**Project kick-off: 20-litre spraying drone**

Contract sprayers need to treat fields too wet, steep or small for a tractor. We will build them an agricultural spraying quadcopter that folds for the drive between fields. Plan for 20,000 aircraft a year.

**Work**
- Payload: 20 kg of liquid (20 L).
- Mass ready to fly, battery in and tank empty: 32 kg.
- Spray at least 14 L/min in total. Droplet size must change in flight, independently of flow.
- Hover for 0.12 h with the tank full, on one battery.
- Pack voltage is 52.2 V, to suit the customers' chargers. Draw in full-tank spraying hover: 7,400 W.
- With a full tank, the rotors must be able to lift 1.4 times the aircraft's weight. The full tank must stay in place under 2 g upward.
- Report the liquid left during flight.
- Sense obstacles ahead and behind in dust and darkness.

**Size and handling**
- Ready to fly, it stays inside a 3.0 x 3.0 m take-off pad, rotors included.
- Folded with its blades on, it fits a load space 1,300 mm long, 1,200 mm wide and 1,000 mm high.
- One person folds and unfolds it without tools.
- It must refuse to start with an arm that isn't locked open.
- The battery changes by hand. The tank lifts out for cleaning.
- The filler takes the 60 mm nozzle of the customers' mixing stations.
- Spray outlets stand at least 200 mm above the ground, clear of stubble.

**Environment**
- Pesticides and liquid fertiliser inside and out, dust, rain, and a hose wash after each day.

Processes and suppliers are open. I want every target above answered in the design review, including any that you miss.

The designer's answer:

**What the aircraft has to lift**

The parts add up to an estimated 36 kg and the wiring to 1.3 kg, so I size for 57.3 kg full, not for the 52 kg that the brief implies.

- Hover: 57.3 x 9.81 / 4 = 141 N a rotor.
- The liquid's centre lies about 99 mm ahead of the middle and moves the balance forward by 20 x 99 / 57.3 = 35 mm. If the empty aircraft balances at the middle, each front rotor carries 148 N.
- At 1.4 g that is 207 N. I design each rotor and arm for 230 N.

**Decisions**

1. **Rotor size comes from the folded length.** Rotors of 1,270 mm stand on a 1,406 x 1,316 mm rectangle. Rotors of 1,477 mm would fill the 3 m pad and need less power, but their arms would be about 773 mm long. Folded, the guards alone would then span about 1,307 mm, over the limit. With 660 mm arms they span 2 x (460 + 82) = 1,084 mm.

2. **The arms fold sideways, at two heights.** Folding down fails: the front hinges are 545 mm up and an arm reaches 742 mm to the end of its guard. Upright hinge pins fail too, because front and rear arms fold into the same lane. I cant the pins 10 degrees and slope the arms 3 degrees. The rear hinges then stand 2 x 660 x sin 3° = 69 mm higher. Folded through 135 degrees, the front motors drop about 105 mm below their hinges and the rear ones rise 105 mm above theirs. The atomizers, on the rear arms, stay off the ground.

3. **The hinge pin carries lift; the latch stops folding.**
   - Lift bends the hinge with 230 x 0.66 = 152 N m. Two bushes 38 mm apart take 4.0 kN each, or 36 MPa on 10 x 11 mm. The fork holds the 10 mm pin at points 57 mm apart, so it bends with up to 152 / 0.057 x 0.0095 = 25 N m: about 300 MPa where its M6 hole hollows it, and 304 yields at 215. It must be of a stronger steel, such as 17-4PH.
   - A rear rotor leans 12.5 degrees from its hinge pin, so thrust tries to fold the arm with 230 x sin 12.5° x 0.66 = 33 N m. Motor torque adds up to 16 N m.
   - A stud with 1.3 kN of spring preload, 70 mm from the pin, resists with 91 N m. A cam handle applies it and stops 12 degrees past dead centre.

4. **Arm tubes are 45 x 1.5 mm aluminium 6061-T6.** At the root's mouth the stress is 230 x 558 / 2,157 = 60 MPa. At the 27 mm cable hole the moment is a third of that; I get about 35 MPa nominal, some 105 MPa at the hole's edge.

5. **Two end frames and two side beams make the centre.** This leaves a bay open from above, tank in front and battery behind, so that the battery lifts out alone and the tank after it. A battery on the tank would be weighed with the liquid and would sit beside the filler. Each beam is a 25 x 36 mm tube with 4 mm walls, bonded 48 mm deep into the frames. With both front rotors at full thrust, each beam bends with at most 230 x 0.658 = 151 N m: 43 MPa in the plain section, some 130 at the edges of tapped holes. 6061-T6 yields at 276; fatigue is to be tested. The leads to the nose and the front arms run inside.

6. **Direct-drive rotors.** Hover takes 6.7 N m at 135 N, so a front motor needs 7.3 N m against 9 rated. At 230 N it needs 11.4 N m against 16 peak. Two 6002 bearings carry the shaft. Each blade weighs an estimated 0.23 kg and pulls 0.23 x 0.28 x 251² = 4.1 kN at 2,400 rpm. Over the eye's (33 - 12) x 10 mm that is 19 MPa, and some three times that at the bore's edge. Moist nylon breaks near 100 but tires and creeps sooner, so blades need an endurance run before release. The blades are glass-filled nylon, moulded in two shots because one solid shot would be thick enough to void.

7. **Spinning discs, not pressure nozzles.** Halving a nozzle's flow cuts its pressure to a quarter and coarsens the drops. A disc sets drop size by speed. At 7 L/min and 12,000 rpm it needs 0.117 x 1,257 x 0.044² = 0.28 N m; the motor is rated 0.3. Liquid fertiliser, at about 1.3 kg/L, takes 0.37: the motor must grow, or the controller must hold the disc below 9,700 rpm at that flow.

8. **Pumps without shaft seals.** Magnets drive each impeller through a closed cup, so a pump's only seals are static O-rings. At 7 L/min, 2 bar and an assumed 30 % efficiency, a pump needs 78 W, or 0.08 N m at 9,000 rpm. Its motor gives 0.14.

9. **The tank floats on its scales.** It rests on three 50 kg load cells. Screws or straps would carry part of the weight past them. Two sliding latches reach over ledges in its sides with 1.5 mm of air. At 2 g upward each holds about 230 N: 230 x 20 / 36 = 128 MPa in 3 mm stainless steel 304, which yields at 215. The controller must refuse to start unless all three cells feel the tank, which could otherwise be standing on top of shut latches.

10. **Radar ahead and behind.** Dust and darkness blind cameras, so the cameras only assist. The pilot camera's tilt motor gives 0.03 N m; the 35 g camera sits on the tilt axis, and even 10 mm off it would need only 0.003.

11. **The skids have tails.** With tank and battery both out, folding only the front arms puts the balance about (7.1 x 340 + 8.6 x 600 - 12.5 x 17) / 28.2 = 261 mm behind the middle; the weights are estimates for the front arms, the rear arms and the rest. The skids alone end at 265 mm, so a nudge could tip the aircraft onto someone. A bar bonded along each skid stands on the ground as far back as 386 mm, which leaves 125 mm, or a tilt of about 13 degrees. If the aircraft leans on its tails alone, each bends with 138 x 0.125 = 17 N m where it leaves its saddle: 33 MPa in 25 x 5 mm. The epoxy in the 125 mm saddle carries about 0.5 MPa. Fold one side at a time all the same.

**How the pieces are made**

- *Die-cast A380:* frames, hinge seats, arm roots, motor parts and electronics cases. They need draft, even walls and machined seats. One die serves both end frames.
- *Extrusion and tube, 6061-T6:* beams, arms, landing hoops and crossbars, sawn and drilled. The hoops are bent in the T4 temper, then aged. The skid tails are sawn from a grooved bar, milled to pass the hoops' heels and bonded on.
- *Forged 6061-T6:* propeller clamps.
- *Injection-moulded:* covers, guards, clips, pump and atomizer parts, and the battery case. Walls are mostly 2 to 2.5 mm, with rounded inside corners.
- *Blow-moulded HDPE:* the tank, with filler neck and outlet tee welded on because they carry cut threads.
- *Stainless steel:* studs, pins and shafts are cold-headed, tank latches stamped, wear shoes and magnet carriers sintered.
- *Die-cut:* gaskets and pads.
- *Coated:* the power, cable, avionics, spray and battery boards, with about 50 µm of polyurethane, because the tail cover has no gasket and damp passes the modules' vents. Sockets and barometer are masked; the battery's tab joints are brushed after soldering.
- *Bought:* stators and magnet rings of the lift motors, small motors, bearings, magnets, cells, load cells, radars, cameras, valves, flow meter, connectors and screws.

**Cables and hoses**

Two AWG10 leads and a CAN cable reach each speed controller through a 30 mm port at the hinge and then the tube. Front arms unplug in the nose. Rear arms also carry an 8 x 6 mm hose and the atomizer's leads.

**Assembly and service**

1. Bond and screw beams to frames; add hinge seats, clips, battery guides, load cells and tank latches.
2. Bolt on the landing gear with its rear radar.
3. Fit boards, modules and harnesses.
4. Build motors and arms on the bench, hang them on their pins, set the latch springs.
5. Fit the nose, then lower in the tank with its pumps, latches pulled out.
6. Fit the tail covers, the blades and the battery.

For cleaning, take out the battery, unplug the tank, take off its hoses and pull both latches. The tank then goes up 220 mm, back 80 mm to clear the front frame, and out.

**Check against the brief**

The model that follows still lacks the changes asked for here. It can't be released without the larger cells, the added sensors, the stiffer arms, the stronger hinge pins, the atomizers' larger motors or speed limit, the blade clips, the raised radar and the buyer's answer on mass and power.

| Target | Verdict |
|---|---|
| 20 kg, 20 L | Met on lift: 148 N on a front rotor against 230; tank room about 23.8 L, to be tested |
| 32 kg empty | **Missed:** about 37 kg, and larger cells and stiffer arms add to it. I see no cheap way to shed that much: will the buyer take a heavier aircraft, or less liquid in a smaller one? |
| 14 L/min | To be tested. The hose loses about 0.35 bar a metre at 7 L/min |
| Droplet size in flight | By disc speed; to be tested |
| 0.12 h hover | **Missed:** 809 Wh / 6.65 kW = 0.12 h, but only to a flat pack, with no reserve. The larger cells for 1.4 g must also leave enough to land on |
| 52.2 V | Met: 14 x 3.73 V |
| 7,400 W | **Missed:** about 150 A, 7.8 kW, because of the mass; part of the same question to the buyer |
| 1.4 g lift | **Missed by the pack.** Rotors and motors give 230 / 148 = 1.55 g at the front. The pack would have to give about 127 A x 1.4^1.5 = 210 A, over its cells' 11 x 15.5 = 170 A, so in bursts at best; to be tested. At 11 C it needs cells of over 210 / 11 = 19 Ah; work out how far over, with the 150 - 127 = 23 A that spraying draws and the weight that they and the stiffer arms add |
| Tank at 2 g | Latches: 128 MPa against 215; their plastic guides and the tank's ledges are to be tested |
| Liquid left | Three load cells; accuracy to be tested |
| Obstacles | Radars at both ends; to be tested |
| 3.0 x 3.0 m | Met: about 2,690 x 2,570 mm |
| Folded space | **Not assured.** Fits if loaded sideways, by 15 mm a side: about 1,120 long and 860 high, and about 1,270 wide with the front blades at their stowed angles. The width then lies along the 1,300 mm, the length across the 1,200 mm. Each degree that a front rotor turns its blades outward adds about 470 x sin 1° = 8 mm a side, so two use up the room, and nothing holds the rotors. Each arm needs a clip for its folded blades; work out its place, to be tried with blades set by hand |
| Folding without tools | Met; about 90 N on each handle |
| No start unlocked | **Missed in one case:** the sensor watches the latch, so a latch shut beside its arm can read as locked, whether the arm is folded or only swung open. A second sensor at each hinge must see the stud in the arm's fork; work out its place, its target and its lead |
| Battery by hand, tank out | Met; the battery comes out before the tank |
| 60 mm nozzle | Met: the strainer is 71 mm wide inside at its foot |
| Outlets 200 mm up | Met: about 249 mm |
| Chemicals, dust, rain, wash | Gaskets, potted speed controllers and a coating on the other boards; to be tested |
| 20,000 a year | Not shown yet: arm roots alone take 80,000 castings. Work out dies, cycle times and suppliers' capacity |

Weak spots, all still open:
- An arm rings at an estimated 23 Hz at most. The rotors turn at 25 Hz in hover with an empty tank. Measure this on the first aircraft, tied down. Resonance could break an arm in flight: to ring above the rotors' 2,400 / 60 = 40 Hz, tube, hinge and frame together must be over (40 / 23)² = 3 times as stiff; work out how, and what it weighs.
- No sensor watches the tank latches; they belong on the pre-flight check. A loose tank could fall out in flight, so the start must also wait until a sensor on each latch reads shut; work out its place, its target and its lead.
- The rear radar hangs 92 mm above the ground, where stubble can strike it. It must go up: turned over its crossbar it would clear 231 + 80 - 59 = 252 mm. Work out its view and cable there.

design.py (build123d, millimetres) builds the pieces and their assembly, and ends with product, the parts list, where each made piece names the folder of its shop programs. Its other words: bodies: what moves as one, the first standing still; joins: how the copies of a body hold; joints: a tree, each at 0 in the pose drawn; stops: copies that meet at the end of a range; couples: gears, screws, belts and cables; followers: pushed along until they touch; order: each copy with the way it comes from, and how far; show: about six seconds of the product at work; limbs: a latch, tab or flap that bends as part of its piece; carries: the load of its use; yearly: how many are made in a year; spec: the ratings, loads, sizes and flows of such a product; drives: what moves each axis; tools: tool points with their payload; balances: it walks, flies, swims or balances; harnesses: wires and cables with their ends, holds and runs, cut to length. Part 1 of 5:

FILE: design.py
"""Folding 20 L spraying quadcopter. The nose points to +y."""
import math
from collections import namedtuple
from functools import cache

from build123d import *


UP, DOWN, RIGHT, LEFT, FORE, AFT = (0, 0, 1), (0, 0, -1), (1, 0, 0), (-1, 0, 0), (0, 1, 0), (0, -1, 0)
SIDES = (1, -1)
CUT, COMMON, LOOSE = Mode.SUBTRACT, Mode.INTERSECT, Mode.PRIVATE
Bore = namedtuple("Bore", "at way d depth kind", defaults=["drill"])  # kind: drill, ream or tap
PITCH = {3: 0.5, 4: 0.7, 5: 0.8, 6: 1.0, 10: 1.5}
PILOT = 2.3  # for 2.9 thread-forming screws
CORNER_R, RIB_R, FOOT_BLEND = 1.3, 0.8, 0.6  # in mouldings: between walls, at the roots of ribs and bosses, and on narrow flanges

# Layout
ARMS = [(1, 1), (-1, 1), (-1, -1), (1, -1)]  # M1 front right, M2 front left, M3 rear left, M4 rear right
MID_Z = 579  # side beams and tube ends above the ground
MOTOR_X, MOTOR_Y = 703, 658
ARM_LENGTH = 660  # hinge to rotor axis
ARM_SPREAD, ARM_SLOPE = 42.5, 3  # front arms rise, rear arms fall
HINGE_CANT = 10  # rear arms fold over the front ones
FOLD = 135
MOTOR_LEAN = {1: 7, -1: 2.5}  # front and rear, about the arm
ROTOR_ANGLES = [88, 97, 97, 92]  # parked, from each arm
STOW_ANGLES = [150, 210, 165, 195]  # where the folded blades point

# End frames: x across, y toward the hinges' side, z out of the tank bay
BAY_Y = 190
FRAME_X, FRAME_LOW, FRAME_HIGH, FRAME_DEEP = 195, -26, 63, 96
FRAME_WALL, FRAME_BACK, FRAME_PAD, FRAME_DRAFT = 2.5, 3.2, 7, 1
FRAME_RIB_X, FRAME_RIB_W, FRAME_PAD_X = (0, 52, 105), 12, 138
RIM_Y = BAY_Y + FRAME_DEEP
HORN_X, HORN_DEEP, SOCKET_FLOOR = 156.5, 51, 3
BEAM_X, BEAM_W, BEAM_H, BEAM_WALL, BEAM_R, BEAM_BORE_R, BEAM_PLAY = 174.5, 25, 36, 4, 5.5, 6, 0.15
BEAM_LENGTH = 2 * (BAY_Y - SOCKET_FLOOR)
BEAM_SCREWS = [(10, 12), (-10, 28)]  # height, distance from the frame's back; they back up the epoxy in the sockets
CABLE_HOLE_X, CABLE_HOLE_Y, LEAD_HOLE, CABLE_CLIP_REACH, CABLE_CLIP_EYE, LOOP_CLIP = 80, {1: 249, -1: -224}, (124, 246), 14, 7.2, (132, 243)
FLOOR_GROMMET, LEAD_GROMMET, PHASE_GROMMET = (25, 19, 29), (16, 8, 20), (13.5, 10.5, 16.5)  # hole, bore, flange

# Hinges: x along the arm, y toward the side it folds to, z along the pivot
PIVOT_Y, PIVOT_D, RUN_PLAY, END_PLAY = 29, 10, 0.04, 0.2
KNUCKLE_D, KNUCKLE_HALF, KNUCKLE_FACE_D, BUSH_D, BUSH_LONG, BUSH_FLANGE_D, BUSH_FLANGE = 25, 24.5, 26, 12, 12, 18, 1
KNUCKLE_BLEND, KNUCKLE_NECK = 4, (10.5, 23)  # it blends into the root's web and end wall, and is cored there
SLEEVE_HEAD_D, SLEEVE_HEAD_H, SLEEVE_KEY, SLEEVE_KEY_DEEP = 15, 3.5, 5, 3
SEAT_PLATE, SEAT_END, SEAT_BACK, SEAT_DRAFT = 7, 50, -75, 0.8
FORK_HALF, SEAT_HALF, LAND_X, LAND_Y, LAND_R = KNUCKLE_HALF + BUSH_FLANGE + END_PLAY / 2, 31.5, -30, 18, 8
SEAT_PLAN = [(SEAT_BACK - 5, -90), (SEAT_END + 5, -90), (SEAT_END + 5, 25), (14, 38, 20), (0, 40), (SEAT_BACK - 5, 16.5)]
SEAT_BOLTS = [(8, 586), (8, 620), (113, 606), (111, 632)]  # from the frame's rim, above the ground
PORT_AT, PORT_D, SENSOR_AT = (73, 612), 30, (7, 603)
ROOT_HALF, ROOT_R, ROOT_START, TUBE_START, ROOT_END, ROOT_PIN_X = 25, 26.5, 8, 14, 101.5, 66
LATCH_Y, ANCHOR_X, HANDLE_X = -41, 33, 118
CAM_R, CAM_THROW, CAM_PAST, HANDLE_HUB_D = 10, 9, 12, 17  # shut, the cam stands 12 degrees past dead centre
HANDLE_OPEN, STUD_SWING, HANDLE_TIP, HANDLE_HALF = 50, 14, -75, 20
SLOT_HALF, HEX_SLOT_HALF, SPRING_SLOT_HALF, LUG_HALF, LUG_Y, LUG_END = 3.6, 5.2, 6.8, 11, -49.5, 98
SHOE_W, SHOE_LIP, SHOE_WEB, SHOE_BRIDGE = 13, 0.8, 3, 2.7
ANCHOR_D, LATCH_PIN_D, PIN_PLAY, ANCHOR_HALF, SPRING_SEAT, SPRING_SEAT_D = 8, 10, 0.1, 8.8, 4, 12.5
STUD_LENGTH, STUD_HEX, STUD_AF, STUD_BLANK = 106, (ANCHOR_D + 1, 90), 5, 3.55
STUD_THREADS = [(0, ANCHOR_D), (92, STUD_LENGTH)]  # in the anchor pin; under the nut
STUD_STOP = 13  # from the anchor to where the seat stops the swung stud's hexagon
LATCH_SPRING = 12, 4.2, 5.9  # 6.6 free: the nut sets 1.3 kN in the stud, which takes 90 N at the grip
LATCH_MAGNET, LATCH_MAGNET_AT, SENSOR_BACK, SENSOR_FACE = (3, 15), (-71.5, -11.5, HANDLE_HALF), -11, 19
SENSOR_NOTCH, SENSOR_NOTCH_HALF = 7, HANDLE_HALF - LATCH_MAGNET[1]  # in the grip's tip

# Arms and motors: x outward along the arm, z along the rotor axis, from the middle of the tube
TUBE_D, TUBE_WALL, BOND_GAP, TUBE_END = 45, 1.5, 0.4, 37
TUBE_LENGTH = ARM_LENGTH - TUBE_START + TUBE_END
BASE_R, BASE_START, BASE_TOP, BASE_LOW, BASE_FOOT, BASE_PIN_X, PIN_SEAT = 26, -72, 30, -12, -58, -62, 30
MOTOR_BOLTS = [(x, y) for x in (24, -24) for y in (29, -29)]
STEM_SCREWS = [(x, y) for x in (11, -11) for y in (34, -34)]
GUARD_SCREWS, GUARD_WALL = [(51, 0), (-56, 0)], 2
GUARD_UPPER = [(0, 70, 82, 85, 34), (6, 69.8, 81.8, 84.8, 33.8), (37, 54, 58, 71, 24)]  # z, half width, reach outboard, reach inboard, half width there
GUARD_LOWER = [GUARD_UPPER[0], (-48, 66, 78, 83, 33), (BASE_FOOT - GUARD_WALL, 58, 69, 76, 28)]
GUARD_TOP = GUARD_UPPER[-1][0]
HOSE_WAY_X, HOSE_WAY_D = -4, 24
BEARING_BORE, BEARING_D, BEARING_W, BEARING_Z = 15, 32, 9, (36, 60)  # 6002
BEARING_SPACER = BEARING_D - 0.2, 28, BEARING_Z[1] - BEARING_Z[0] - BEARING_W
HUB_TOP, HUB_EAR, HUB_LIP_D = 71, 38, 28
STATOR_D, STATOR_BORE, STATOR_Z, STATOR_H, SLOTS, MAGNETS = 100, 68, 43, 28, 36, 42
BELL_D, BELL_SPIGOT_D, BELL_Z, BELL_TOP, CLAMP_Z = 110, 106, 76, 80, 98
SHAFT_START, SHAFT_HEAD_D, SHAFT_HEAD_H, GROOVE_D, GROOVE_W = 33, 19, 3, 14.3, 1.1  # groove for DIN 471 15 x 1
FAN_D, FAN_Z, FAN_TOP, FAN_VANES = 130, 86, 88, 18
FAN_SCREWS = [(30 * math.cos(math.radians(a)), 30 * math.sin(math.radians(a))) for a in (90, 210, 330)]
CLAMP_SCREWS = [(x, y) for x in (11.5, -11.5) for y in (9.5, -9.5)]
CLAMP_X, CLAMP_Y, CLAMP_T, CLAMP_H, CLAMP_STEP = 55, 16.5, 5, 11, 18
BLADE_PIVOT, BLADE_T, BLADE_EYE, BLADE_FOLD, BLADE_BUSH = 40, 10, 33, 110, (12, 8.1, 9.8)
BLADE_BORE, BLADE_SHOULDER, BLADE_THREAD = BLADE_BUSH[0] - 0.06, 20, 11  # the bush is pressed in; ISO 7379 8 x 20
BLADE_Z = CLAMP_Z + CLAMP_H
BLADE_ROWS = [  # radius, leading edge, trailing edge, pitch angle, thickness
    (46, 13, -13, 0, BLADE_T), (58, 14.5, -14.5, 0, BLADE_T), (72, 15.5, -16.5, 2.5, 9.4), (100, 19, -22, 10, 9.4), (150, 24, -35, 16, 9.4), (195, 26, -45, 16, 9), (240, 27, -50, 15, 8.6),
    (300, 27, -49, 12.5, 8), (390, 25, -41, 9.5, 6.8), (480, 22, -32, 7.5, 5.3), (560, 19, -25, 6, 4), (635, 15, -18, 5, 2.8)]
SHANK, AEROFOIL = (0.62, 0.62, 0.8, 0), (0.82, 0.46, 0.28, 0.09)  # fullness at nose and crest in thicknesses; place and camber of the crest in chords
SPAR_ROWS, SPAR_CHORD, SPAR_SHARE, SPAR_PIP_D = slice(1, 10), (0.08, 0.48), 0.34, 4
SPAR_SHANK, SPAR_EYE, SPAR_END = [(0.2, 0.78), (0.12, 0.66)], 27, -12.5  # it is wider in the shank's two rows

# Speed controllers, under the tubes
ESC_X, ESC_LONG, ESC_WIDE, ESC_RIM, ESC_FLOOR, ESC_FINS, TRAY_TOP = -144, 112, 68, -30, -45, -58, -24
ESC_CORNERS = [(x, y) for x in (51, -51) for y in (29, -29)]
ESC_BOARD, ESC_BOARD_SCREWS = (90, 59), [(x, y) for x in (41, -41) for y in (25, -25)]
THERMAL_PAD, THERMAL_PAD_X, THERMAL_PAD_T = (58, 56), 7, 1.2  # between the soldered leads, squeezed to 1
TRAY_RIVETS, CHIMNEY_X, CHIMNEY_D, PHASE_X, PHASE_Z = (0, 40), -30, 27, 41, ESC_RIM - PHASE_GROMMET[0] / 2  # an XT90 plug passes the chimney
BOARD_T = 1.6

# Atomizers, in the rear motors' frames
STEM_TOP, STEM_FLANGE, STEM_END, STEM_D = BASE_FOOT - GUARD_WALL, 5, -162, 36
ROD_ROWS = [(-124, -22, 22, 22), (-143, -25, 30, 24), (-162, -26, 44, 26), (-181, -24, 57, 27), (-200, -21, 63, 28), (-218, -18, 63, 29)]  # z, inboard, outboard, half width
ROD_WALL, BARREL_X, BARREL_D, BARREL_END, BARREL_LIP, PEG_Z, PEG_D = 2.2, 12, 54, -294, 2.5, -133, 8
BAND_D, BAND_Z = 59, (-284, -248)  # the barrel swells round the motor
DRAIN_W, MOTOR_RIB_Z = 6, BARREL_END + 42
ROD_SCREWS = [(27, -160), (-16, -175), (36, -180), (-8, -232)]
VALVE_TOP, VALVE_LOW, VALVE_HALF, VALVE_OUT_X, BARB_D = -194, -215, 13, 50, 10
SPIN_MOTOR_D, SPIN_MOTOR_H, SMALL_SHAFT_D, SMALL_FLAT, SMALL_SCREW_Y = 46, 51, 5, 2, 12.5
FEED_Z, FEED_REACH, FEED_BEND, DISC_D, DISC_Z, DISC_RIBS, DISC_GAP = -305, 32, 18, 88, -324.5, 24, 4

# Landing gear
LEG_D, LEG_WALL, LEG_SPLAY, LEG_X, LEG_FROM_RIM = 25, 1.2, 7, 173, 22
LEG_BEND = 2 * LEG_D  # tight heels keep the skids under the aircraft when only its front arms are folded
LEG_SCREWS, LEG_FLANGE, LEG_FLOOR, LEG_SOCKET, LEG_BOLT_Z = [(-11, 22), (-11, -22), (-27, 0)], 5, 7, 42, 28
BAR_D, BAR_WALL, BAR_Z, BAR_START, BAR_BOLT, TEE_D, TEE_STEM = 20, 1.5, 231, 19, 51, 32, 62
SKID_TAIL, SKID_SADDLE, SKID_TAIL_X = (-70, 185), 60, (8, 13, 18)  # forward from the corner of the rear heel; outward from the skid's axis

# Radars: z along the drum
RADOME_D, RADOME_Z, RADAR_TOP, RADAR_FLOOR, RADAR_STUB = 112, 44, 171, 4, (0, -17)
RADAR_SCREWS = [(0, 23), (22, -5), (-22, -5)]
FRONT_RADAR_Y, REAR_RADAR_X, HANGER_DROP, HANGER_Z, HANGER_W, HANGER_BOLT = 352, -104, 80, (26, 157), 9, 64

# Tank: z from its shoulder, y from its seam
TANK_Y, TANK_Z, TANK_WALL = 125, 622, 2.4
TANK_X, TANK_REAR, TANK_FRONT, TANK_TOP, FACET_Y, FACET_DROP = 210, -163, 130, 103, -90, 6.5
TANK_WAIST, TANK_SUMP = (-77, 155, -152, 57, 30), (-342, 48, -38, 36, 24)  # z, half width, rear, front, corner
CAP_AT, CAP_LEAN, CAP_D, CAP_H, NECK_D, NECK_PITCH, NECK_END = (-124, 0, 163), 12, 122, 25, 110, 3, -29
NECK_TOP, NECK_THREAD, NECK_LEDGE = -5, 17, NECK_END + 2.5
VENT_HOLE, VENT_BORE = 12, 8
CELL_Y, FRONT_CELL_Y, CELL_H, CELL_TOP, CELL_STOP, CELL_SCREWS, PAD_T = 30, 208, 16, 18, 0.4, (27, 41), (12, 6)
PAD_SIZE, PAD_SUNK = (16, 22), 5
LEAD_CLIP_AT, LEAD_CLIP_BORE, LEAD_CLIP_EYE, LEAD_CLIP_REACH, LEAD_CLIP_W, LEAD_CLIP_FOOT = (-4.5, 115), 3.2, 2.8, 7, 8, 2  # on the side beams, for the load sensors' leads
CLIP_Y, CLIP_W, CLIP_FOOT, CLIP_HALF, CLIP_SCREWS, CLIP_MOUTH, CLIP_AIM, JAW_T, JAW_BEND = 58, 22, 4, 16, [(3, 15.5), (3, -15.5)], 16, 4.5, 4, 11

# Tank latches: x outward from the middle of a side beam, z from its underside
SLIDER_Y, SLIDER_STROKE, SLIDER_PLAY, SLIDER_T, SLIDER_W, SLIDER_NOSE_W, SLIDER_LUG = 100, 13, 0.3, 3, 24, 34, 5
SLIDER_TIP, SLIDER_KNEE, SLIDER_BEND_R, SLIDER_DROP, SLIDER_CORNER, SLIDER_Z = -30, 30, 4, 24, 3, -SLIDER_PLAY - SLIDER_T
GUIDE_ENDS, GUIDE_HALF, GUIDE_STEP, GUIDE_WALL, GUIDE_CHEEK, GUIDE_EAR = (-7, 23), 29, 16, 2.4, 3.2, 4
GUIDE_PLAY, GUIDE_FLARE, GUIDE_LIP_X, GUIDE_LIP_H = 0.5, 1.8, 12.1, 3
GUIDE_SCREWS = [(2.5, s * 21) for s in SIDES]  # off the middle, so that the guide fits one way only
DETENT_ROOT, DETENT_X, DETENT_W, DETENT_SLIT, DETENT_D, DETENT_H, DETENT_BEND = -2.5, 20, 7, 1.6, 5, 1.5, 4
LEDGE_DEEP, LEDGE_BACK, LEDGE_R, LEDGE_GAP, LEDGE_END_GAP = 13, 8, 4.5, 1.5, 3  # seated, the tank stays clear of its latches, so that all of it is weighed

# Pumps: z outward from the outlet tee
PUMP_Z, TEE_FACE, OUTLET_D, OUTLET_PITCH, OUTLET_END, PUMP_SPOUT = 228, 30, 44, 2, -38, 48
PUMP_BOLT_R, VOLUTE_H, PUMP_OUT, PUMP_FLANGE, LANTERN_END, PUMP_MOTOR_D, PUMP_MOTOR_H = 33, 19, (18, 10), 3, 65, 50, 60
GLAND_R, GLAND_ROOT, GLAND_W, GLAND_LEAD, GLAND_ANGLE = 26, 24.4, 2.6, 1.3, 20  # for a 48.4 x 2 O-ring; lead-in to ISO 3601-2
GLAND_Z = VOLUTE_H - GLAND_LEAD - GLAND_W
IMPELLER_R, IMPELLER_Z, SPINDLE_SEAT, MAGNET_Z, MAGNET_H, MAGNET_FLAT, CARRIER_BORE = 22, 11, 8.7, 25, 14, 5, SMALL_SHAFT_D + 0.05
IMPELLER_TOP, IMPELLER_BUSH, IMPELLER_BUSH_Z = 39.6, (7.04, 5.05, 29), 10.8
CARRIER_PROFILE = [(19.05, 31), (22.6, 31), (22.6, 52), (7, 52), (7, 59), (0, 59), (0, 49), (19.05, 49)]
HOSE_CLIPS, HOSE_CLIP_W = (37, 63), 7
METER_Y, METER_DEEP, METER_SCREWS = 78, 34, [(9, 52), (-9, 52)]

# Battery: from the middle of its rim
PACK_Y, PACK_Z, PACK_X, PACK_HALF, PACK_DEEP, PACK_WALL, LID_X, LID_H = -116, 660, 143, 69, 140, 2.5, 155, 16
LID_SCREW_X, LID_SCREW_Y = 148, 56
LID_SCREWS = [(sx * LID_SCREW_X, sy * LID_SCREW_Y) for sx in SIDES for sy in SIDES]
BEAK_SCREWS, TOWER_D, TOWER_H = [(s * 43, y) for s in SIDES for y in (-76, -122)], 10.6, 14  # they close the lid round the plug, from below
LID_RIB, LID_RIB_X, LID_RIB_Z, KEEL_Z = 1.8, 66, 1.5, -28  # two ribs carry the beak, and a deep one keeps the front edge on its gasket
BEAK_X, BEAK_Y, BEAK_H, PLUG_Y, PLUG_SCREW_X = 57, -136, 28, -114, 27
CATCH_HALF, CATCH_Y, CATCH_Z, CATCH_TOP, CATCH_T, CATCH_BARB, CATCH_BEND = 14, -147, 25.5, 42, 2.6, 2.2, 6
SOCKET, SOCKET_H, SOCKET_FLANGE, SOCKET_FLANGE_T, SOCKET_BLADE_H, SHROUD, SHROUD_PLAY = (64, 22), 24, (80, 38), 3.5, 8, (71, 29), 0.5
SEAL_T, LID_SEAL_T, SEAL_SET, SEAL_STOP_D = 1.5, 2, 1, 6  # closed-cell gaskets, free and squeezed
GRIP_Y, GRIP_X, GRIP_RISE, GRIP_SCREW_X, GAUGE_Y = -8, 130, 38, 104, -22
GRIP_HOLLOWS = [(GRIP_X - 5.5, GRIP_RISE - 3, 20), (GRIP_X - 32, GRIP_RISE - 10, 60)]  # half span, rise, width
CELLS, POUCH, TAB_X, TAB_W, BMS_Z, BMS_BOARD = 14, (234, 8.4, 85), 90, 26, -40, (250, 126)
CELL_ROWS, TAB_SLOT = [(k - (CELLS - 1) / 2) * POUCH[1] for k in range(CELLS)], (25, 1)
PACK_LEADS = [(-58, 29), (-11, -22)]  # plus, minus
CUSHION, CUSHION_T = (POUCH[0] - 4, POUCH[2] - 4), 8
COMB, COMB_H, PACK_RIB_X = (32, CELLS * POUCH[1] + 2.4), BMS_Z + PACK_DEEP - PACK_WALL - POUCH[2], POUCH[0] / 2 + 1.7
RAIL_T, RAIL_PLAY, RAIL_SCREWS = 4, 0.4, [(12, 8), (-12, -8)]

# Tail: from the middle of the rear frame's back
HOOD_X, HOOD_CORNER, HOOD_PANEL, HOOD_END, HOOD_TOP, HOOD_HEM, HOOD_LOW, COVER_WALL = 138, -180, 74, -196, 111, 19, -29, 2.4
PANEL_X, PANEL_PROUD, SHOULDER_Z, HUMP_AT, HUMP_TOP, APRON_Y, APRON_LOW = 68, 1.5, 65, (167, -26), 138, 3.2, 57
WELL_X, WELL_Y, WELL_Z, SOCKET_Y, COLLAR_H = 68, -74, 75.5, PACK_Y + PLUG_Y + BAY_Y, 2
TONGUE_Y, TONGUE_Z = PACK_Y + BAY_Y + CATCH_Y - 0.4, PACK_Z - MID_Z + SEAL_SET + CATCH_Z + 0.3  # over the barb of the battery's catch
POWER_Z, SPACER_H, POWER_BOARD, POWER_Y = 67, 6, (256, 100), -57
WELL_SCREWS = [(s * FRAME_RIB_X[1], y) for s in SIDES for y in (-14, -66)]
WING_SCREWS = [(s * FRAME_RIB_X[2], -66) for s in SIDES]
POWER_HOLES = [(x, y - POWER_Y) for x, y in WELL_SCREWS + WING_SCREWS]
BLADE_SLOT, SPRAY_HEADER_X = (18, SOCKET_Y - POWER_Y, 3, 14), 75
SPRAY_PEGS = [(SPRAY_HEADER_X + s * 4.2, -43.4, 3, 3) for s in SIDES]  # Mini-Fit Jr. 2 x 3
PAN_SCREWS = [(s * x, y) for s in SIDES for x, y in ((191.5, -8), (166, -22.5))]
BUMPER_AT, BUMPER_SCREWS = (167.5, 39), (-18, 4)

# Nose, in the front frame's coordinates
NOSE_ROWS = [(FRAME_DEEP, 178, -25, 62, 14), (170, 160, -23, 60, 18), (245, 122, -19, 48, 20)]  # z, half width, top, bottom, corner
NOSE_SCREWS = [(s * 191.5, y) for s in SIDES for y in (-12, 53)]
LAMP_X, LENS_X, EYE_Y, STEREO_SCREW_X = 92, 42, 14, 22
FRONT_SEAL_X, RADAR_GROMMET, LINK_AT, LINK_D, LINK_LONG, RADIO_SOCKETS = 190, (30, 23.6, 35), (FRAME_RIB_X[2], -11), 13, 110, (14, 12)
HUB_BOARD, HUB_BOARD_AT, MODULE_X, MODULE_SCREW_Y = (300, 66), (0, 18.5, 10), (0, 58, -58), 28
HUB_HOLES = [(x, s * MODULE_SCREW_Y) for x in MODULE_X for s in SIDES]
MODULE_SIZE, MODULE_H, GASKET_W, GASKET_T, GASKET_SET, STACK_H, MODULE_BOARD, MODULE_BOARD_SCREWS = (54, 66), 18, 3.2, 1, 0.8, 8, (46, 45), [(18.5, 18), (-18.5, -18)]
MODULE_ROOF, MODULE_VENT, MODULE_VENT_PATCH = MODULE_H - 2.5, (3.75, -14), (10, 0.3)
SHELF_T, SHELF_SCREWS, HOOD_SCREWS = 4, [(s * FRAME_RIB_X[1], y) for s in SIDES for y in (-38, -10)], [(72, 50), (-72, 50)]
MOUNT_T, MOUNT_SCREWS, MOUNT_X, TILT_AT, DOWN_STEREO_Y = 2, [(0, -36), (0, -10), (FRAME_RIB_X[1], -22)], -32, (34, -40), 84


# Frames of reference

def arm_frame(sx, sy, lean, back=0):
    """On an arm's axis, back from its rotor; z leans toward the side that the arm folds to."""
    spread, slope, lean = map(math.radians, (ARM_SPREAD, ARM_SLOPE, lean))
    out = Vector(sx * math.cos(spread) * math.cos(slope), sy * math.sin(spread) * math.cos(slope), sy * math.sin(slope))
    side = Vector(sx * math.sin(spread), -sy * math.cos(spread), 0)
    up = out.cross(side) * (-sx * sy)
    return Plane(Vector(sx * MOTOR_X, sy * MOTOR_Y, MID_Z) - out * back, out, up * math.cos(lean) + side * math.sin(lean)).location


def spot(frame, *point):
    return (frame * Pos(*point)).position


def heading(frame, way):
    return spot(frame, *way) - frame.position


def facing(at, way):
    return Plane(at, z_dir=way).location


def frame_face(sy, top):
    """The drafted top (1) or underside (-1) of the front (1) or rear (-1) frame, from the middle of its rim."""
    rise = FRAME_HIGH if sy * top < 0 else -FRAME_LOW
    return Location((0, sy * RIM_Y, MID_Z + top * rise), (sy * top * FRAME_DRAFT, 0, 0))


def leg_frame(sx, sy):
    """Where a leg meets its frame: z down the leg, x outward along the diagonal."""
    face, splay = frame_face(sy, -1), math.tan(math.radians(LEG_SPLAY))
    x = LEG_X + (sy > 0) * (FRAME_HIGH + FRAME_LOW) * splay
    down = Vector(sx * splay, sy * splay, -1)
    return face * Plane((sx * x, -sy * LEG_FROM_RIM, 0), (sx, sy, 2 * splay), down).location


def tee_frame(leg, sx):
    """Where a crossbar meets a leg: z down the leg, x toward the crossbar."""
    down = heading(leg, UP)
    return Plane(leg.position + down * ((BAR_Z - leg.position.Z) / down.Z), Vector(-sx, 0, 0) + down * (sx * down.X), down).location


FLIP = Rot(180, 0, 0)
PIVOTS = [arm_frame(sx, sy, sy * HINGE_CANT, ARM_LENGTH) * Pos(0, -sx * sy * PIVOT_Y) for sx, sy in ARMS]
HINGES = [arm_frame(sx, sy, sy * HINGE_CANT, ARM_LENGTH) * Rot(180 * (sx == sy), 0, 0) for sx, sy in ARMS]
MOTORS = [arm_frame(sx, sy, MOTOR_LEAN[sy]) for sx, sy in ARMS]
ROTORS = [motor * Rot(0, 0, angle) for motor, angle in zip(MOTORS, ROTOR_ANGLES)]
BLADES = [rotor * Rot(0, 0, turn) * Pos(BLADE_PIVOT, 0, BLADE_Z) for rotor in ROTORS for turn in (0, 180)]
ESCS = [motor * Pos(ESC_X, 0) for motor in MOTORS]
ATOMIZERS = MOTORS[2:]
SPINNERS = [rod * Pos(BARREL_X, 0) for rod in ATOMIZERS]
FRONT, REAR = (Plane((0, sy * BAY_Y, MID_Z), RIGHT, (0, sy, 0)).location for sy in SIDES)
FRONT_TOP, FRONT_UNDER, REAR_TOP = frame_face(1, 1), frame_face(1, -1), frame_face(-1, 1)
TAIL = Pos(0, -BAY_Y, MID_Z)
BEAMS = [Pos(s * BEAM_X, 0, MID_Z) for s in SIDES]
FLANK = Pos(FRAME_X, -RIM_Y) * Rot(0, 0, FRAME_DRAFT) * Plane.YZ.location  # the rear frame's right side
SEAT_BASE = Plane(HINGES[3].inverse() * FLANK)
FLANKS = [hinge * (SEAT_BASE if sx > 0 else Plane(*(Vector(v.X, v.Y, -v.Z) for v in (SEAT_BASE.origin, SEAT_BASE.x_dir, SEAT_BASE.z_dir)))).location for hinge, (sx, _) in zip(HINGES, ARMS)]
PORTS = [flank * Pos(PORT_AT[0], sx * PORT_AT[1]) for flank, (sx, _) in zip(FLANKS, ARMS)]
SENSORS = [flank * Pos(SENSOR_AT[0], sx * SENSOR_AT[1]) for flank, (sx, _) in zip(FLANKS, ARMS)]
LEGS = [leg_frame(sx, sy) for sx, sy in ARMS]
LEG_FOOT = Rot(0, -math.degrees(math.atan(math.sqrt(2) * math.tan(math.radians(LEG_SPLAY)))), 0)  # a leg seat's flange
TEES = [tee_frame(leg, sx) for leg, (sx, _) in zip(LEGS, ARMS)]
TEE_BRANCH = Rot(0, math.degrees(math.asin(heading(LEGS[0], UP).X)), 0)
BARS = [Plane((0, TEES[k].position.Y, BAR_Z), RIGHT, heading(TEES[k] * TEE_BRANCH, DOWN)).location for k in (0, 3)]
BAR_HALF = TEES[0].position.X
HOOPS = [Plane(spot(LEGS[k], 0, 0, LEG_FLOOR), FORE, heading(LEGS[k], UP).cross(Vector(FORE))).location for k in (3, 2)]
RADARS = [FRONT_TOP * Pos(0, FRONT_RADAR_Y - RIM_Y, SHELF_T), Plane((REAR_RADAR_X, BARS[1].position.Y, BAR_Z - HANGER_DROP), AFT, RIGHT).location]
CLIP_TILT = math.degrees(math.asin(heading(HINGES[3] * Rot(0, 0, FOLD), RIGHT).Z))
CLIPS = [Pos(sx * (BEAM_X + BEAM_W / 2), sy * CLIP_Y, MID_Z) * Rot(CLIP_TILT + 180 * (sy > 0), 0, 180 * (sx < 0)) * Rot(90, 0, 0) for sx, sy in ARMS]
FOLDED = CLIPS[3].inverse() * PIVOTS[3] * Rot(0, 0, FOLD) * Pos(0, -PIVOT_Y)
CLIP_EYE = Axis(FOLDED.position, heading(FOLDED, RIGHT)).intersect(Plane.XY)  # where the folded tube passes its clip
LOAD_CELLS = [*(beam * Pos(0, CELL_Y, BEAM_H / 2) for beam in BEAMS), FRONT_TOP * Pos(0, FRONT_CELL_Y - RIM_Y)]
LEAD_CLIPS = [beam * Location((s * LEAD_CLIP_AT[0], LEAD_CLIP_AT[1], BEAM_H / 2), 180 * (s < 0)) for beam, s in zip(BEAMS, SIDES)]
TANK = Pos(0, TANK_Y, TANK_Z)
TANK_LATCHES = [beam * Location((0, SLIDER_Y, -BEAM_H / 2), 180 * (s < 0)) for beam, s in zip(BEAMS, SIDES)]
FILLER = Pos(*CAP_AT) * Rot(0, -CAP_LEAN, 0)
OUTLET = Pos(0, TANK_Y, PUMP_Z)
PUMPS = [OUTLET * Rot(0, s * 90, 0) * Pos(0, 0, TEE_FACE) for s in SIDES]
ADAPTER = OUTLET * Pos(0, METER_Y + METER_DEEP) * Rot(-90, 0, 0)
PACK = Pos(0, PACK_Y, PACK_Z)
LID = PACK * Pos(0, 0, SEAL_SET)
RAILS = [Plane((s * (BEAM_X - BEAM_W / 2), PACK_Y, MID_Z), (0, -s, 0), (-s, 0, 0)).location for s in SIDES]
POWER = TAIL * Pos(0, POWER_Y, POWER_Z)
INLET = TAIL * Pos(0, SOCKET_Y, POWER_Z + BOARD_T)
ANTENNAS = [REAR_TOP * Pos(s * HUMP_AT[0], FRAME_DEEP + HUMP_AT[1]) for s in SIDES]
BUMPERS = [REAR * Pos(s * BUMPER_AT[0], BUMPER_AT[1], FRAME_DEEP + COVER_WALL) * Rot(0, 0, 180 * (s < 0)) for s in SIDES]
HUB = FRONT * Pos(*HUB_BOARD_AT)
MODULES = [HUB * Pos(x, 0, BOARD_T) for x in MODULE_X]  # avionics, spray, radio
CABLE_CLIPS = [REAR * Pos(*HUB_BOARD_AT) * Location((sx * MODULE_X[1], sy * (CABLE_CLIP_REACH - MODULE_SCREW_Y), 0), -sy * 90) for sx, sy in ARMS]
CABLE_CLIPS += [FRONT_UNDER * Location((s * LOOP_CLIP[0], LOOP_CLIP[1] - RIM_Y, FRAME_PAD), 180 * (s < 0)) for s in SIDES]
FLOOR_HOLES = [frame_face(sy, -1) * Pos(sx * CABLE_HOLE_X, CABLE_HOLE_Y[sy] - sy * RIM_Y) * FLIP for sx, sy in ARMS]
LEAD_HOLES = [FRONT_TOP * Pos(s * LEAD_HOLE[0], LEAD_HOLE[1] - RIM_Y) for s in SIDES]
NOSE = FRONT * Pos(0, 0, SEAL_SET)
NOSE_SLOPE = (NOSE_ROWS[1][2] - NOSE_ROWS[0][2]) / (NOSE_ROWS[1][0] - FRAME_DEEP)
STUB_Z = spot(NOSE.inverse() * RADARS[0], *RADAR_STUB, -SHELF_T - 4).Z
STUB_HOLE = facing((0, NOSE_ROWS[0][2] + NOSE_SLOPE * (STUB_Z - FRAME_DEEP), STUB_Z), (0, -1, NOSE_SLOPE))  # where the radar's stub enters the front cover
LINKS = [FRONT_UNDER * Pos(s * LINK_AT[0], LINK_AT[1]) * FLIP for s in SIDES]
EYES = NOSE * Pos(0, EYE_Y, NOSE_ROWS[-1][0] - COVER_WALL)
STEREOS = [EYES, FRONT_UNDER * Pos(0, DOWN_STEREO_Y, -MOUNT_T - 20) * FLIP]
TILT = FRONT_UNDER * Pos(MOUNT_X, *TILT_AT) * Rot(0, 90, 0)
CAM_AT = (-CAM_THROW * math.cos(math.radians(CAM_PAST)), CAM_THROW * math.sin(math.radians(CAM_PAST)))


# Features

def oblong(x0, x1, y0, y1, r=0):
    (x0, x1), (y0, y1) = sorted((x0, x1)), sorted((y0, y1))
    return [(x0, y0, r), (x1, y0, r), (x1, y1, r), (x0, y1, r)]


def centred(wide, long, r=0, x=0, y=0):
    return oblong(x - wide / 2, x + wide / 2, y - long / 2, y + long / 2, r)


def both_sides(half):
    """An outline from its right half."""
    return [*half, *((-c[0], *c[1:]) for c in reversed(half))]


def outline(corners, on=Plane.XY):
    """A sketch through corners (x, y) or (x, y, radius)."""
    with BuildSketch(on) as flat:
        Polygon(*(c[:2] for c in corners), align=None)
        for x, y, r in (c for c in corners if len(c) > 2 and c[2]):
            fillet(flat.vertices().sort_by_distance((x, y, 0))[0], r)
    return flat.sketch


def pad(corners, z0, z1, draft=0, on=Plane.XY, mode=Mode.ADD):
    """An outline extruded from z0 to z1, narrowing by the draft."""
    plane = on.offset(z0)
    if z1 < z0:
        plane, corners = Plane(plane.origin, plane.x_dir, -plane.z_dir), [(c[0], -c[1], *c[2:]) for c in reversed(corners)]
    return extrude(outline(corners, plane), abs(z1 - z0), taper=draft, mode=mode)


def post(at, d, height, draft=0, way=UP, mode=Mode.ADD):
    """A boss, pin or cored hole that is d across where it starts."""
    foot = (Align.CENTER, Align.CENTER, Align.MIN)
    with Locations(facing(at, way)):
        if draft:
            Cone(d / 2, d / 2 - height * math.tan(math.radians(draft)), height, align=foot, mode=mode)
        else:
            Cylinder(d / 2, height, align=foot, mode=mode)


def cored(holes):
    """Holes that a side core of the mould leaves."""
    for hole in holes:
        post(*hole, CUT)


def spun(profile, at=Location(), mode=Mode.ADD):
    """A profile of (radius, z) revolved about z."""
    return revolve(outline(profile, Plane(at * Rot(0, 0, 40) * Plane.XZ.location)), Axis(at.position, heading(at, UP)), mode=mode)


def turned(profile):
    """Takes off what lies outside a profile of (diameter, z)."""
    spun([*((d / 2, z) for d, z in profile), *((profile[-1][0] / 2 + 1, profile[k][1]) for k in (-1, 0))], mode=CUT)


def skin(sections, ruled=True, mode=Mode.ADD):
    """A loft through (z, outline)."""
    return loft([outline(corners, Plane.XY.offset(z)) for z, corners in sections], ruled=ruled, mode=mode)


def inside_corners(part):
    """The edges at which two faces meet in a sharp inside corner."""
    sides = {}
    for face in part.faces():
        for edge in face.edges():
            sides.setdefault(edge, []).append((face.normal_at(edge @ 0.5), edge % 0.5))
    return ShapeList(edge for edge, pair in sides.items() if pair[0][0].cross(pair[-1][0]).dot(pair[0][1]) < -0.6)


def barb(tip, d, way):
    """A hose barb on a spigot of d, from its tip."""
    spun([(0, 0), (d / 2, 0), (d / 2 + 0.7, 3), (0, 3)], facing(tip, way))


def around(feature, count, start=0, mode=Mode.ADD):
    with PolarLocations(0, count, start):
        add(feature, mode=mode)


def drilled(bores):
    """Holes with the drill's point (flat from 12 up); a tapped one is drilled three pitches past its thread."""
    tools = []
    for at, way, d, depth, kind in bores:
        r, end = ((d - PITCH[d]) / 2, depth + 3 * PITCH[d]) if kind == "tap" else (d / 2, depth)
        thread = [(d / 2, depth), (r, depth)] if kind == "tap" else []
        tools.append(spun([(0, -1), (d / 2, -1), *thread, (r, end), (0, end + 0.6 * r * (d < 12))], facing(at, way), LOOSE))
    add(tools, mode=CUT)


def seen_from(frame, other, bores):
    """Holes given in the other frame, in this frame's coordinates."""
    shift = frame.inverse() * other
    return [b._replace(at=spot(shift, *b.at), way=heading(shift, b.way)) for b in bores]


# Centre frame

def frame_bores(sy):
    frame, bores = (FRONT if sy > 0 else REAR), []
    for k, (sx, _) in ((k, arm) for k, arm in enumerate(ARMS) if arm[1] == sy):
        bores += seen_from(frame, FLANKS[k], [Bore((a, sx * b, 0), DOWN, 6, FRAME_PAD + 2.5, "tap") for a, b in SEAT_BOLTS])
        bores += seen_from(frame, SENSORS[k], [Bore((0, 0, 0), DOWN, 6.5, 9)])
        bores += seen_from(frame, PORTS[k], [Bore((0, 0, 0), DOWN, PORT_D, 9)])
        bores += seen_from(frame, LEGS[k] * LEG_FOOT, [Bore((x, y, 0), DOWN, 5, 10, "tap") for x, y in LEG_SCREWS])
        bores += [Bore((sx * (HORN_X - 0.5), y, -z), (sx, 0, 0), 4.5, 8) for y, z in BEAM_SCREWS]
    if sy > 0:
        bores += [Bore((x, HUB_BOARD_AT[1] + s * MODULE_SCREW_Y, HUB_BOARD_AT[2]), DOWN, 3, 12, "tap") for x in MODULE_X for s in SIDES]
        bores += seen_from(frame, FRONT_TOP, [Bore((x, y, 0), DOWN, 4, 9, "tap") for x, y in SHELF_SCREWS])
        bores += seen_from(frame, LOAD_CELLS[2], [Bore((0, y, 0), DOWN, 4, 9, "tap") for y in CELL_SCREWS])
        bores += seen_from(frame, FRONT_UNDER, [Bore((x, y, 0), UP, 4, 9, "tap") for x, y in MOUNT_SCREWS])
        bores += [b for link in LINKS for b in seen_from(frame, link, [Bore((0, 0, 0), DOWN, 6, 10, "tap")])]
        bores += [b for hole in LEAD_HOLES for b in seen_from(frame, hole, [Bore((0, 0, 0), DOWN, LEAD_GROMMET[0], 5)])]  # load cell leads
        bores += [b for clip in CABLE_CLIPS[4:] for b in seen_from(frame, clip, [Bore((CABLE_CLIP_REACH, 0, -FRAME_PAD), UP, 4, FRAME_PAD + 2, "tap")])]
    else:
        bores += seen_from(frame, TAIL, [Bore((x, y, POWER_Z - SPACER_H), DOWN, 3, 9, "tap") for x, y in WELL_SCREWS + WING_SCREWS])
        bores += [b for antenna in ANTENNAS for b in seen_from(frame, antenna, [Bore((0, 0, 0), DOWN, 6, 10, "tap")])]
        bores += [Bore((x, HUB_BOARD_AT[1] + s * MODULE_SCREW_Y, HUB_BOARD_AT[2]), DOWN, 4, 12, "tap") for x in MODULE_X[1:] for s in SIDES]
    bores += [Bore((x, y, FRAME_DEEP), DOWN, 3, 7, "tap") for x, y in (NOSE_SCREWS if sy > 0 else PAN_SCREWS)]
    return bores + [b for hole, arm in zip(FLOOR_HOLES, ARMS) if arm[1] == sy for b in seen_from(frame, hole, [Bore((0, 0, 0), DOWN, FLOOR_GROMMET[0], 5)])]


def frame_casting():
    """A ribbed box, open away from the tank, with a horn for each side beam"""
    ribs = sorted({s * x + e * FRAME_RIB_W / 2 for s in SIDES for x in FRAME_RIB_X for e in SIDES} | {FRAME_PAD_X, -FRAME_PAD_X})
    steps = [(x, t) for k, x in enumerate(ribs) for t in ((FRAME_WALL, FRAME_PAD) if k % 2 else (FRAME_PAD, FRAME_WALL))]
    side = FRAME_X - FRAME_PAD
    wall = [(-side, FRAME_PAD, 2), *((x, t, 2 * (t == FRAME_WALL)) for x, t in steps), (side, FRAME_PAD, 2)]
    with BuildPart() as frame:
        pad(oblong(-FRAME_X, FRAME_X, FRAME_LOW, FRAME_HIGH, 4), FRAME_DEEP, -HORN_DEEP, FRAME_DRAFT)
        pad(centred(2 * HORN_X, 200), -HORN_DEEP, 0, FRAME_DRAFT, mode=CUT)
        pad([*((x, FRAME_LOW + t, r) for x, t, r in wall), *((x, FRAME_HIGH - t, r) for x, t, r in reversed(wall))], FRAME_DEEP, FRAME_BACK, FRAME_DRAFT, mode=CUT)
        for s in SIDES:
            pad([(s * 161, 19.5, 1.8), (s * 168, 22.5), (s * 181, 22.5), (s * 187.5, 19.5, 1.8), (s * 186.5, 57.5, 2), (s * 161, 57.5, 2)][::s], -HORN_DEEP, 0, 1.2, mode=CUT)
            for x in (HORN_X - 2.5, FRAME_X):
                pad([(s * x - 11, FRAME_LOW), (s * x + 11, FRAME_LOW), (s * x, FRAME_LOW + 11)], -HORN_DEEP, 0, FRAME_DRAFT, mode=CUT)  # even walls round the socket's corners
            pad(centred(BEAM_W - 0.8, BEAM_H - 0.8, BEAM_R, s * BEAM_X), -HORN_DEEP, -SOCKET_FLOOR - 0.5, 1.2, mode=CUT)
            pad(centred(BEAM_W - 3, BEAM_H - 3, 4.4, s * BEAM_X), -SOCKET_FLOOR - 1, FRAME_BACK + 1, 2, mode=CUT)  # cable way
        for x in MODULE_X:
            for s in SIDES:
                post((x, HUB_BOARD_AT[1] + s * MODULE_SCREW_Y, FRAME_BACK), 8.6, HUB_BOARD_AT[2] - FRAME_BACK, 3)
    return frame.part


def end_frame(sy):
    with BuildPart() as frame:
        add(frame_casting())
        for s in SIDES:
            pad(centred(BEAM_W + 2 * BEAM_PLAY, BEAM_H + 2 * BEAM_PLAY, BEAM_R, s * (BEAM_X + BEAM_PLAY)), -HORN_DEEP, -SOCKET_FLOOR, mode=CUT)
        for x, y in (WELL_SCREWS + WING_SCREWS) * (sy < 0):
            post((x, POWER_Z - SPACER_H, -y), 8, 5, way=FORE, mode=CUT)  # level seats for the power board
        drilled(frame_bores(sy))
    return frame.part


def make_front_frame():
    return end_frame(1)


def make_rear_frame():
    return end_frame(-1)


def beam_bores(sx):
    k, depth = SIDES.index(sx), BEAM_WALL + 2
    bores = [Bore((-sx * BEAM_W / 2, sy * (BAY_Y - z), -sy * y), (sx, 0, 0), 4, depth, "tap") for sy in SIDES for y, z in BEAM_SCREWS]
    bores += seen_from(BEAMS[k], RAILS[k], [Bore((x, y, 0), DOWN, 4, depth, "tap") for x, y in RAIL_SCREWS])
    bores += seen_from(BEAMS[k], LOAD_CELLS[k], [Bore((0, y, 0), DOWN, 4, depth, "tap") for y in CELL_SCREWS])
    bores += seen_from(BEAMS[k], LEAD_CLIPS[k], [Bore((LEAD_CLIP_REACH, 0, 0), DOWN, 3, depth, "tap")])
    bores += seen_from(BEAMS[k], TANK_LATCHES[k], [Bore((x, y, 0), UP, 4, depth, "tap") for x, y in GUIDE_SCREWS])
    for clip in (clip for clip, arm in zip(CLIPS, ARMS) if arm[0] == sx):
        bores += seen_from(BEAMS[k], clip, [Bore((0, *at), LEFT, 4, depth, "tap") for at in CLIP_SCREWS])
    return bores


def make_side_beam(sx):
    with BuildPart() as beam:
        with BuildSketch(Plane.XZ):
            RectangleRounded(BEAM_W, BEAM_H, BEAM_R)
            RectangleRounded(BEAM_W - 2 * BEAM_WALL, BEAM_H - 2 * BEAM_WALL, BEAM_BORE_R, mode=CUT)  # cable way
        extrude(amount=BEAM_LENGTH / 2, both=True)
        drilled(beam_bores(sx))
    return beam.part


def seat_bores(sx):
    arm = ARMS.index((sx, -1))
    bores = seen_from(HINGES[arm], FLANKS[arm], [Bore((a, sx * b, 0), UP, 6.6, SEAT_PLATE + 0.5) for a, b in SEAT_BOLTS])
    bores += seen_from(HINGES[arm], SENSORS[arm], [Bore((0, 0, 0), UP, 5, SEAT_PLATE + 2, "tap")])
    bores += seen_from(HINGES[arm], PORTS[arm], [Bore((0, 0, 0), UP, PORT_D, SEAT_PLATE + 3)])
    return bores + [Bore((0, PIVOT_Y, SEAT_HALF), DOWN, PIVOT_D, 2 * SEAT_HALF + 3, "ream"), Bore((ANCHOR_X, LATCH_Y, LUG_HALF), DOWN, ANCHOR_D, 2 * LUG_HALF + 2, "ream")]


def seat_casting(sx):
    swing, mouth = math.radians(STUD_SWING), ANCHOR_X + STUD_STOP
    stop = LATCH_Y - STUD_STOP * math.tan(swing) - STUD_AF / 2 / math.cos(swing)
    with BuildPart() as seat:
        pad(oblong(-85, 45, -SEAT_HALF - 1.6, SEAT_HALF + 1.6), SEAT_BACK, SEAT_END, SEAT_DRAFT, Plane.YZ)
        fork = pad(oblong(-27.8, 70, -FORK_HALF - 0.3, FORK_HALF + 0.3), SEAT_END, SEAT_BACK, SEAT_DRAFT, Plane.YZ, LOOSE)
        latch_side = pad(oblong(-120, -31.6, -50, 50), SEAT_END, SEAT_BACK, SEAT_DRAFT, Plane.YZ, LOOSE)
        for room in (fork, latch_side):
            add(room.split(SEAT_BASE.offset(SEAT_PLATE)), mode=CUT)
        for s in SIDES:
            pad(oblong(-29, -20.5, s * 20.5, s * 27), -14, ROOT_START + 0.35, 1, Plane.YZ)  # the open stop
        pad(oblong(-49.5, -30.5, -ANCHOR_HALF, ANCHOR_HALF), 4, mouth, 1, Plane.YZ)  # box for the stud's pin; its outer wall stops the stud
        loft([outline(oblong(outer, inner, -half, half), Plane.YZ.offset(x)) for x, outer, inner, half in ((21, -44, -32.8, 2.9), (mouth, stop, -32.4, 3.3))], mode=CUT)
        pad(oblong(-45, -32, -4.8, 4.8, 2), -8, 18, 2, Plane.YZ, CUT)  # cored from behind, like the roots of the stop
        cored([((-16, -27.2, s * FORK_HALF), 5.4, 19, 2, RIGHT) for s in SIDES])
        split(bisect_by=SEAT_BASE)
        split(bisect_by=Plane(SEAT_BASE.origin, z_dir=SEAT_BASE.x_dir))
        pad(SEAT_PLAN, -50, 50, mode=COMMON)
        if sx < 0:
            mirror(about=Plane.XY, mode=Mode.REPLACE)
    return seat.part

def make_hinge_seat(sx):
    with BuildPart() as seat:
        add(seat_casting(sx))
        pad(oblong(LAND_X, SEAT_END + 20, -FORK_HALF, FORK_HALF, LAND_R), -LAND_Y, -50, on=Plane.XZ, mode=CUT)  # lands for the bushes
        for s in SIDES:
            post((0, PIVOT_Y, s * SEAT_HALF), 16, 3, way=(0, 0, s), mode=CUT)
        drilled(seat_bores(sx))
    return seat.part


def make_cable_seal():
    """Lines the cable port through seat and frame"""
    r = PORT_D / 2
    with BuildPart() as seal:
        spun([(r - 1.5, SEAT_PLATE, 1), (r, SEAT_PLATE), (r, -FRAME_PAD), (r + 2.5, -FRAME_PAD), (r + 2.5, -FRAME_PAD - 2), (r - 1.5, -FRAME_PAD - 2, 1.5)])
    return seal.part


def clip_moulding():
    """Its sprung jaw holds the folded tube with 60 N."""
    x, y, r = CLIP_EYE.X, CLIP_EYE.Y, TUBE_D / 2 + 0.3
    with BuildPart() as clip:
        for s in SIDES:
            post((x, y, 0), 2 * (r + JAW_T), CLIP_W / 2, 1, (0, 0, s))
            pad(oblong(0, CLIP_FOOT, -CLIP_HALF, CLIP_HALF), 0, s * (CLIP_SCREWS[0][1] + 6), 0.5)
            pad([(3, -15.5), (x - 13, y - r), (x - 16, y - r + 2), (3, -10.5)], 0, s * CLIP_W / 2, 1)
            pad([(3, 10.5), (x - r, y - 3), (x - r - 3, y - 1), (3, 15.5)], 0, s * CLIP_W / 2, 1)
        for s in SIDES:
            post((x, y, 0), 2 * r, CLIP_W, -1, (0, 0, s), CUT)
            mouth = [(0, -15), (2, -20), (3, -32), (40, -32), (40, 33), (17, CLIP_MOUTH), (0, CLIP_MOUTH)]  # with its lead-in
            pad(mouth, s * CLIP_W, 0, 1, Plane(Location((x, y, 0), CLIP_AIM)), CUT)
    return clip.part


def make_arm_clip():
    with BuildPart() as clip:
        add(clip_moulding())
        drilled(CLIP_BORES)
    return clip.part


def make_battery_rail():
    """Guides the battery's side rib and carries its flange"""
    top, reach = PACK_Z - 3 - MID_Z, BEAM_X - BEAM_W / 2 - PACK_X - RAIL_PLAY
    with BuildPart() as rail:
        pad(oblong(-19, 19, -35, top, 3), 0, RAIL_T, 1)
        for s in SIDES:
            pad([(s * 2.2, -34), (s * 5, -34), (s * 5, top - 8), (s * 7, top - 3), (s * 16, top - 3), (s * 16, top), (s * 5, top), (s * 2.2, top - 8)][::s], 0, reach, 0.5)
        fillet(inside_corners(rail.part).filter_by(Axis.Y).group_by(SortBy.LENGTH, tol_digits=0)[-1], RIB_R)
        split(bisect_by=Plane((0, top - 1.2, reach), z_dir=(0, -1, -1)))  # clears the radius under the flange
        for x, y in RAIL_SCREWS:
            post((x, y, 0), 4.5, RAIL_T, mode=CUT)
    return rail.part


PAD_PLAN = centred(*PAD_SIZE, 3)


def make_weighing_pad(thick):
    with BuildPart() as rubber:
        pad(PAD_PLAN, 0, thick)
    return rubber.part


DETENT_HOLES = [(DETENT_X - out, 0, DETENT_D) for out in (0, SLIDER_STROKE)]  # shut, open


def fore_and_aft(half):
    """An outline from its front half."""
    return [*((c[0], -c[1], *c[2:]) for c in half), *reversed(half)]


def slider_plan(end, corner=0):
    """The shoulders of its nose and of its lugs stop on the guide's ends."""
    nose, lug, shank, wide, r = GUIDE_ENDS[0] - SLIDER_STROKE, GUIDE_ENDS[1], SLIDER_W / 2, SLIDER_NOSE_W / 2, SLIDER_T / 2
    return fore_and_aft([(SLIDER_TIP, wide, SLIDER_CORNER), (nose, wide, r), (nose, shank, r), (lug, shank, r), (lug, wide, r),
                         (lug + SLIDER_LUG, wide, r), (lug + SLIDER_LUG, shank, r), (end, shank, corner)])


def make_tank_latch():
    """Its nose reaches over the tank's ledge; a tank that lifts presses it against the side beam"""
    t, r, inner = SLIDER_T, SLIDER_BEND_R, SLIDER_KNEE + SLIDER_BEND_R
    with BuildPart() as latch:
        pad(slider_plan(SLIDER_KNEE), 0, t)
        grip = [(GUIDE_ENDS[1], 0), (inner, 0, r), (inner, t - SLIDER_DROP), (inner + t, t - SLIDER_DROP), (inner + t, t, r + t), (GUIDE_ENDS[1], t)]
        pad(grip, -SLIDER_W / 2, SLIDER_W / 2, on=Plane.XZ)
        fillet(latch.edges().filter_by(Axis.X).group_by(Axis.Z)[0], SLIDER_CORNER)
        for x, y, d in DETENT_HOLES:
            post((x, y, 0), d, t, mode=CUT)
    return latch.part
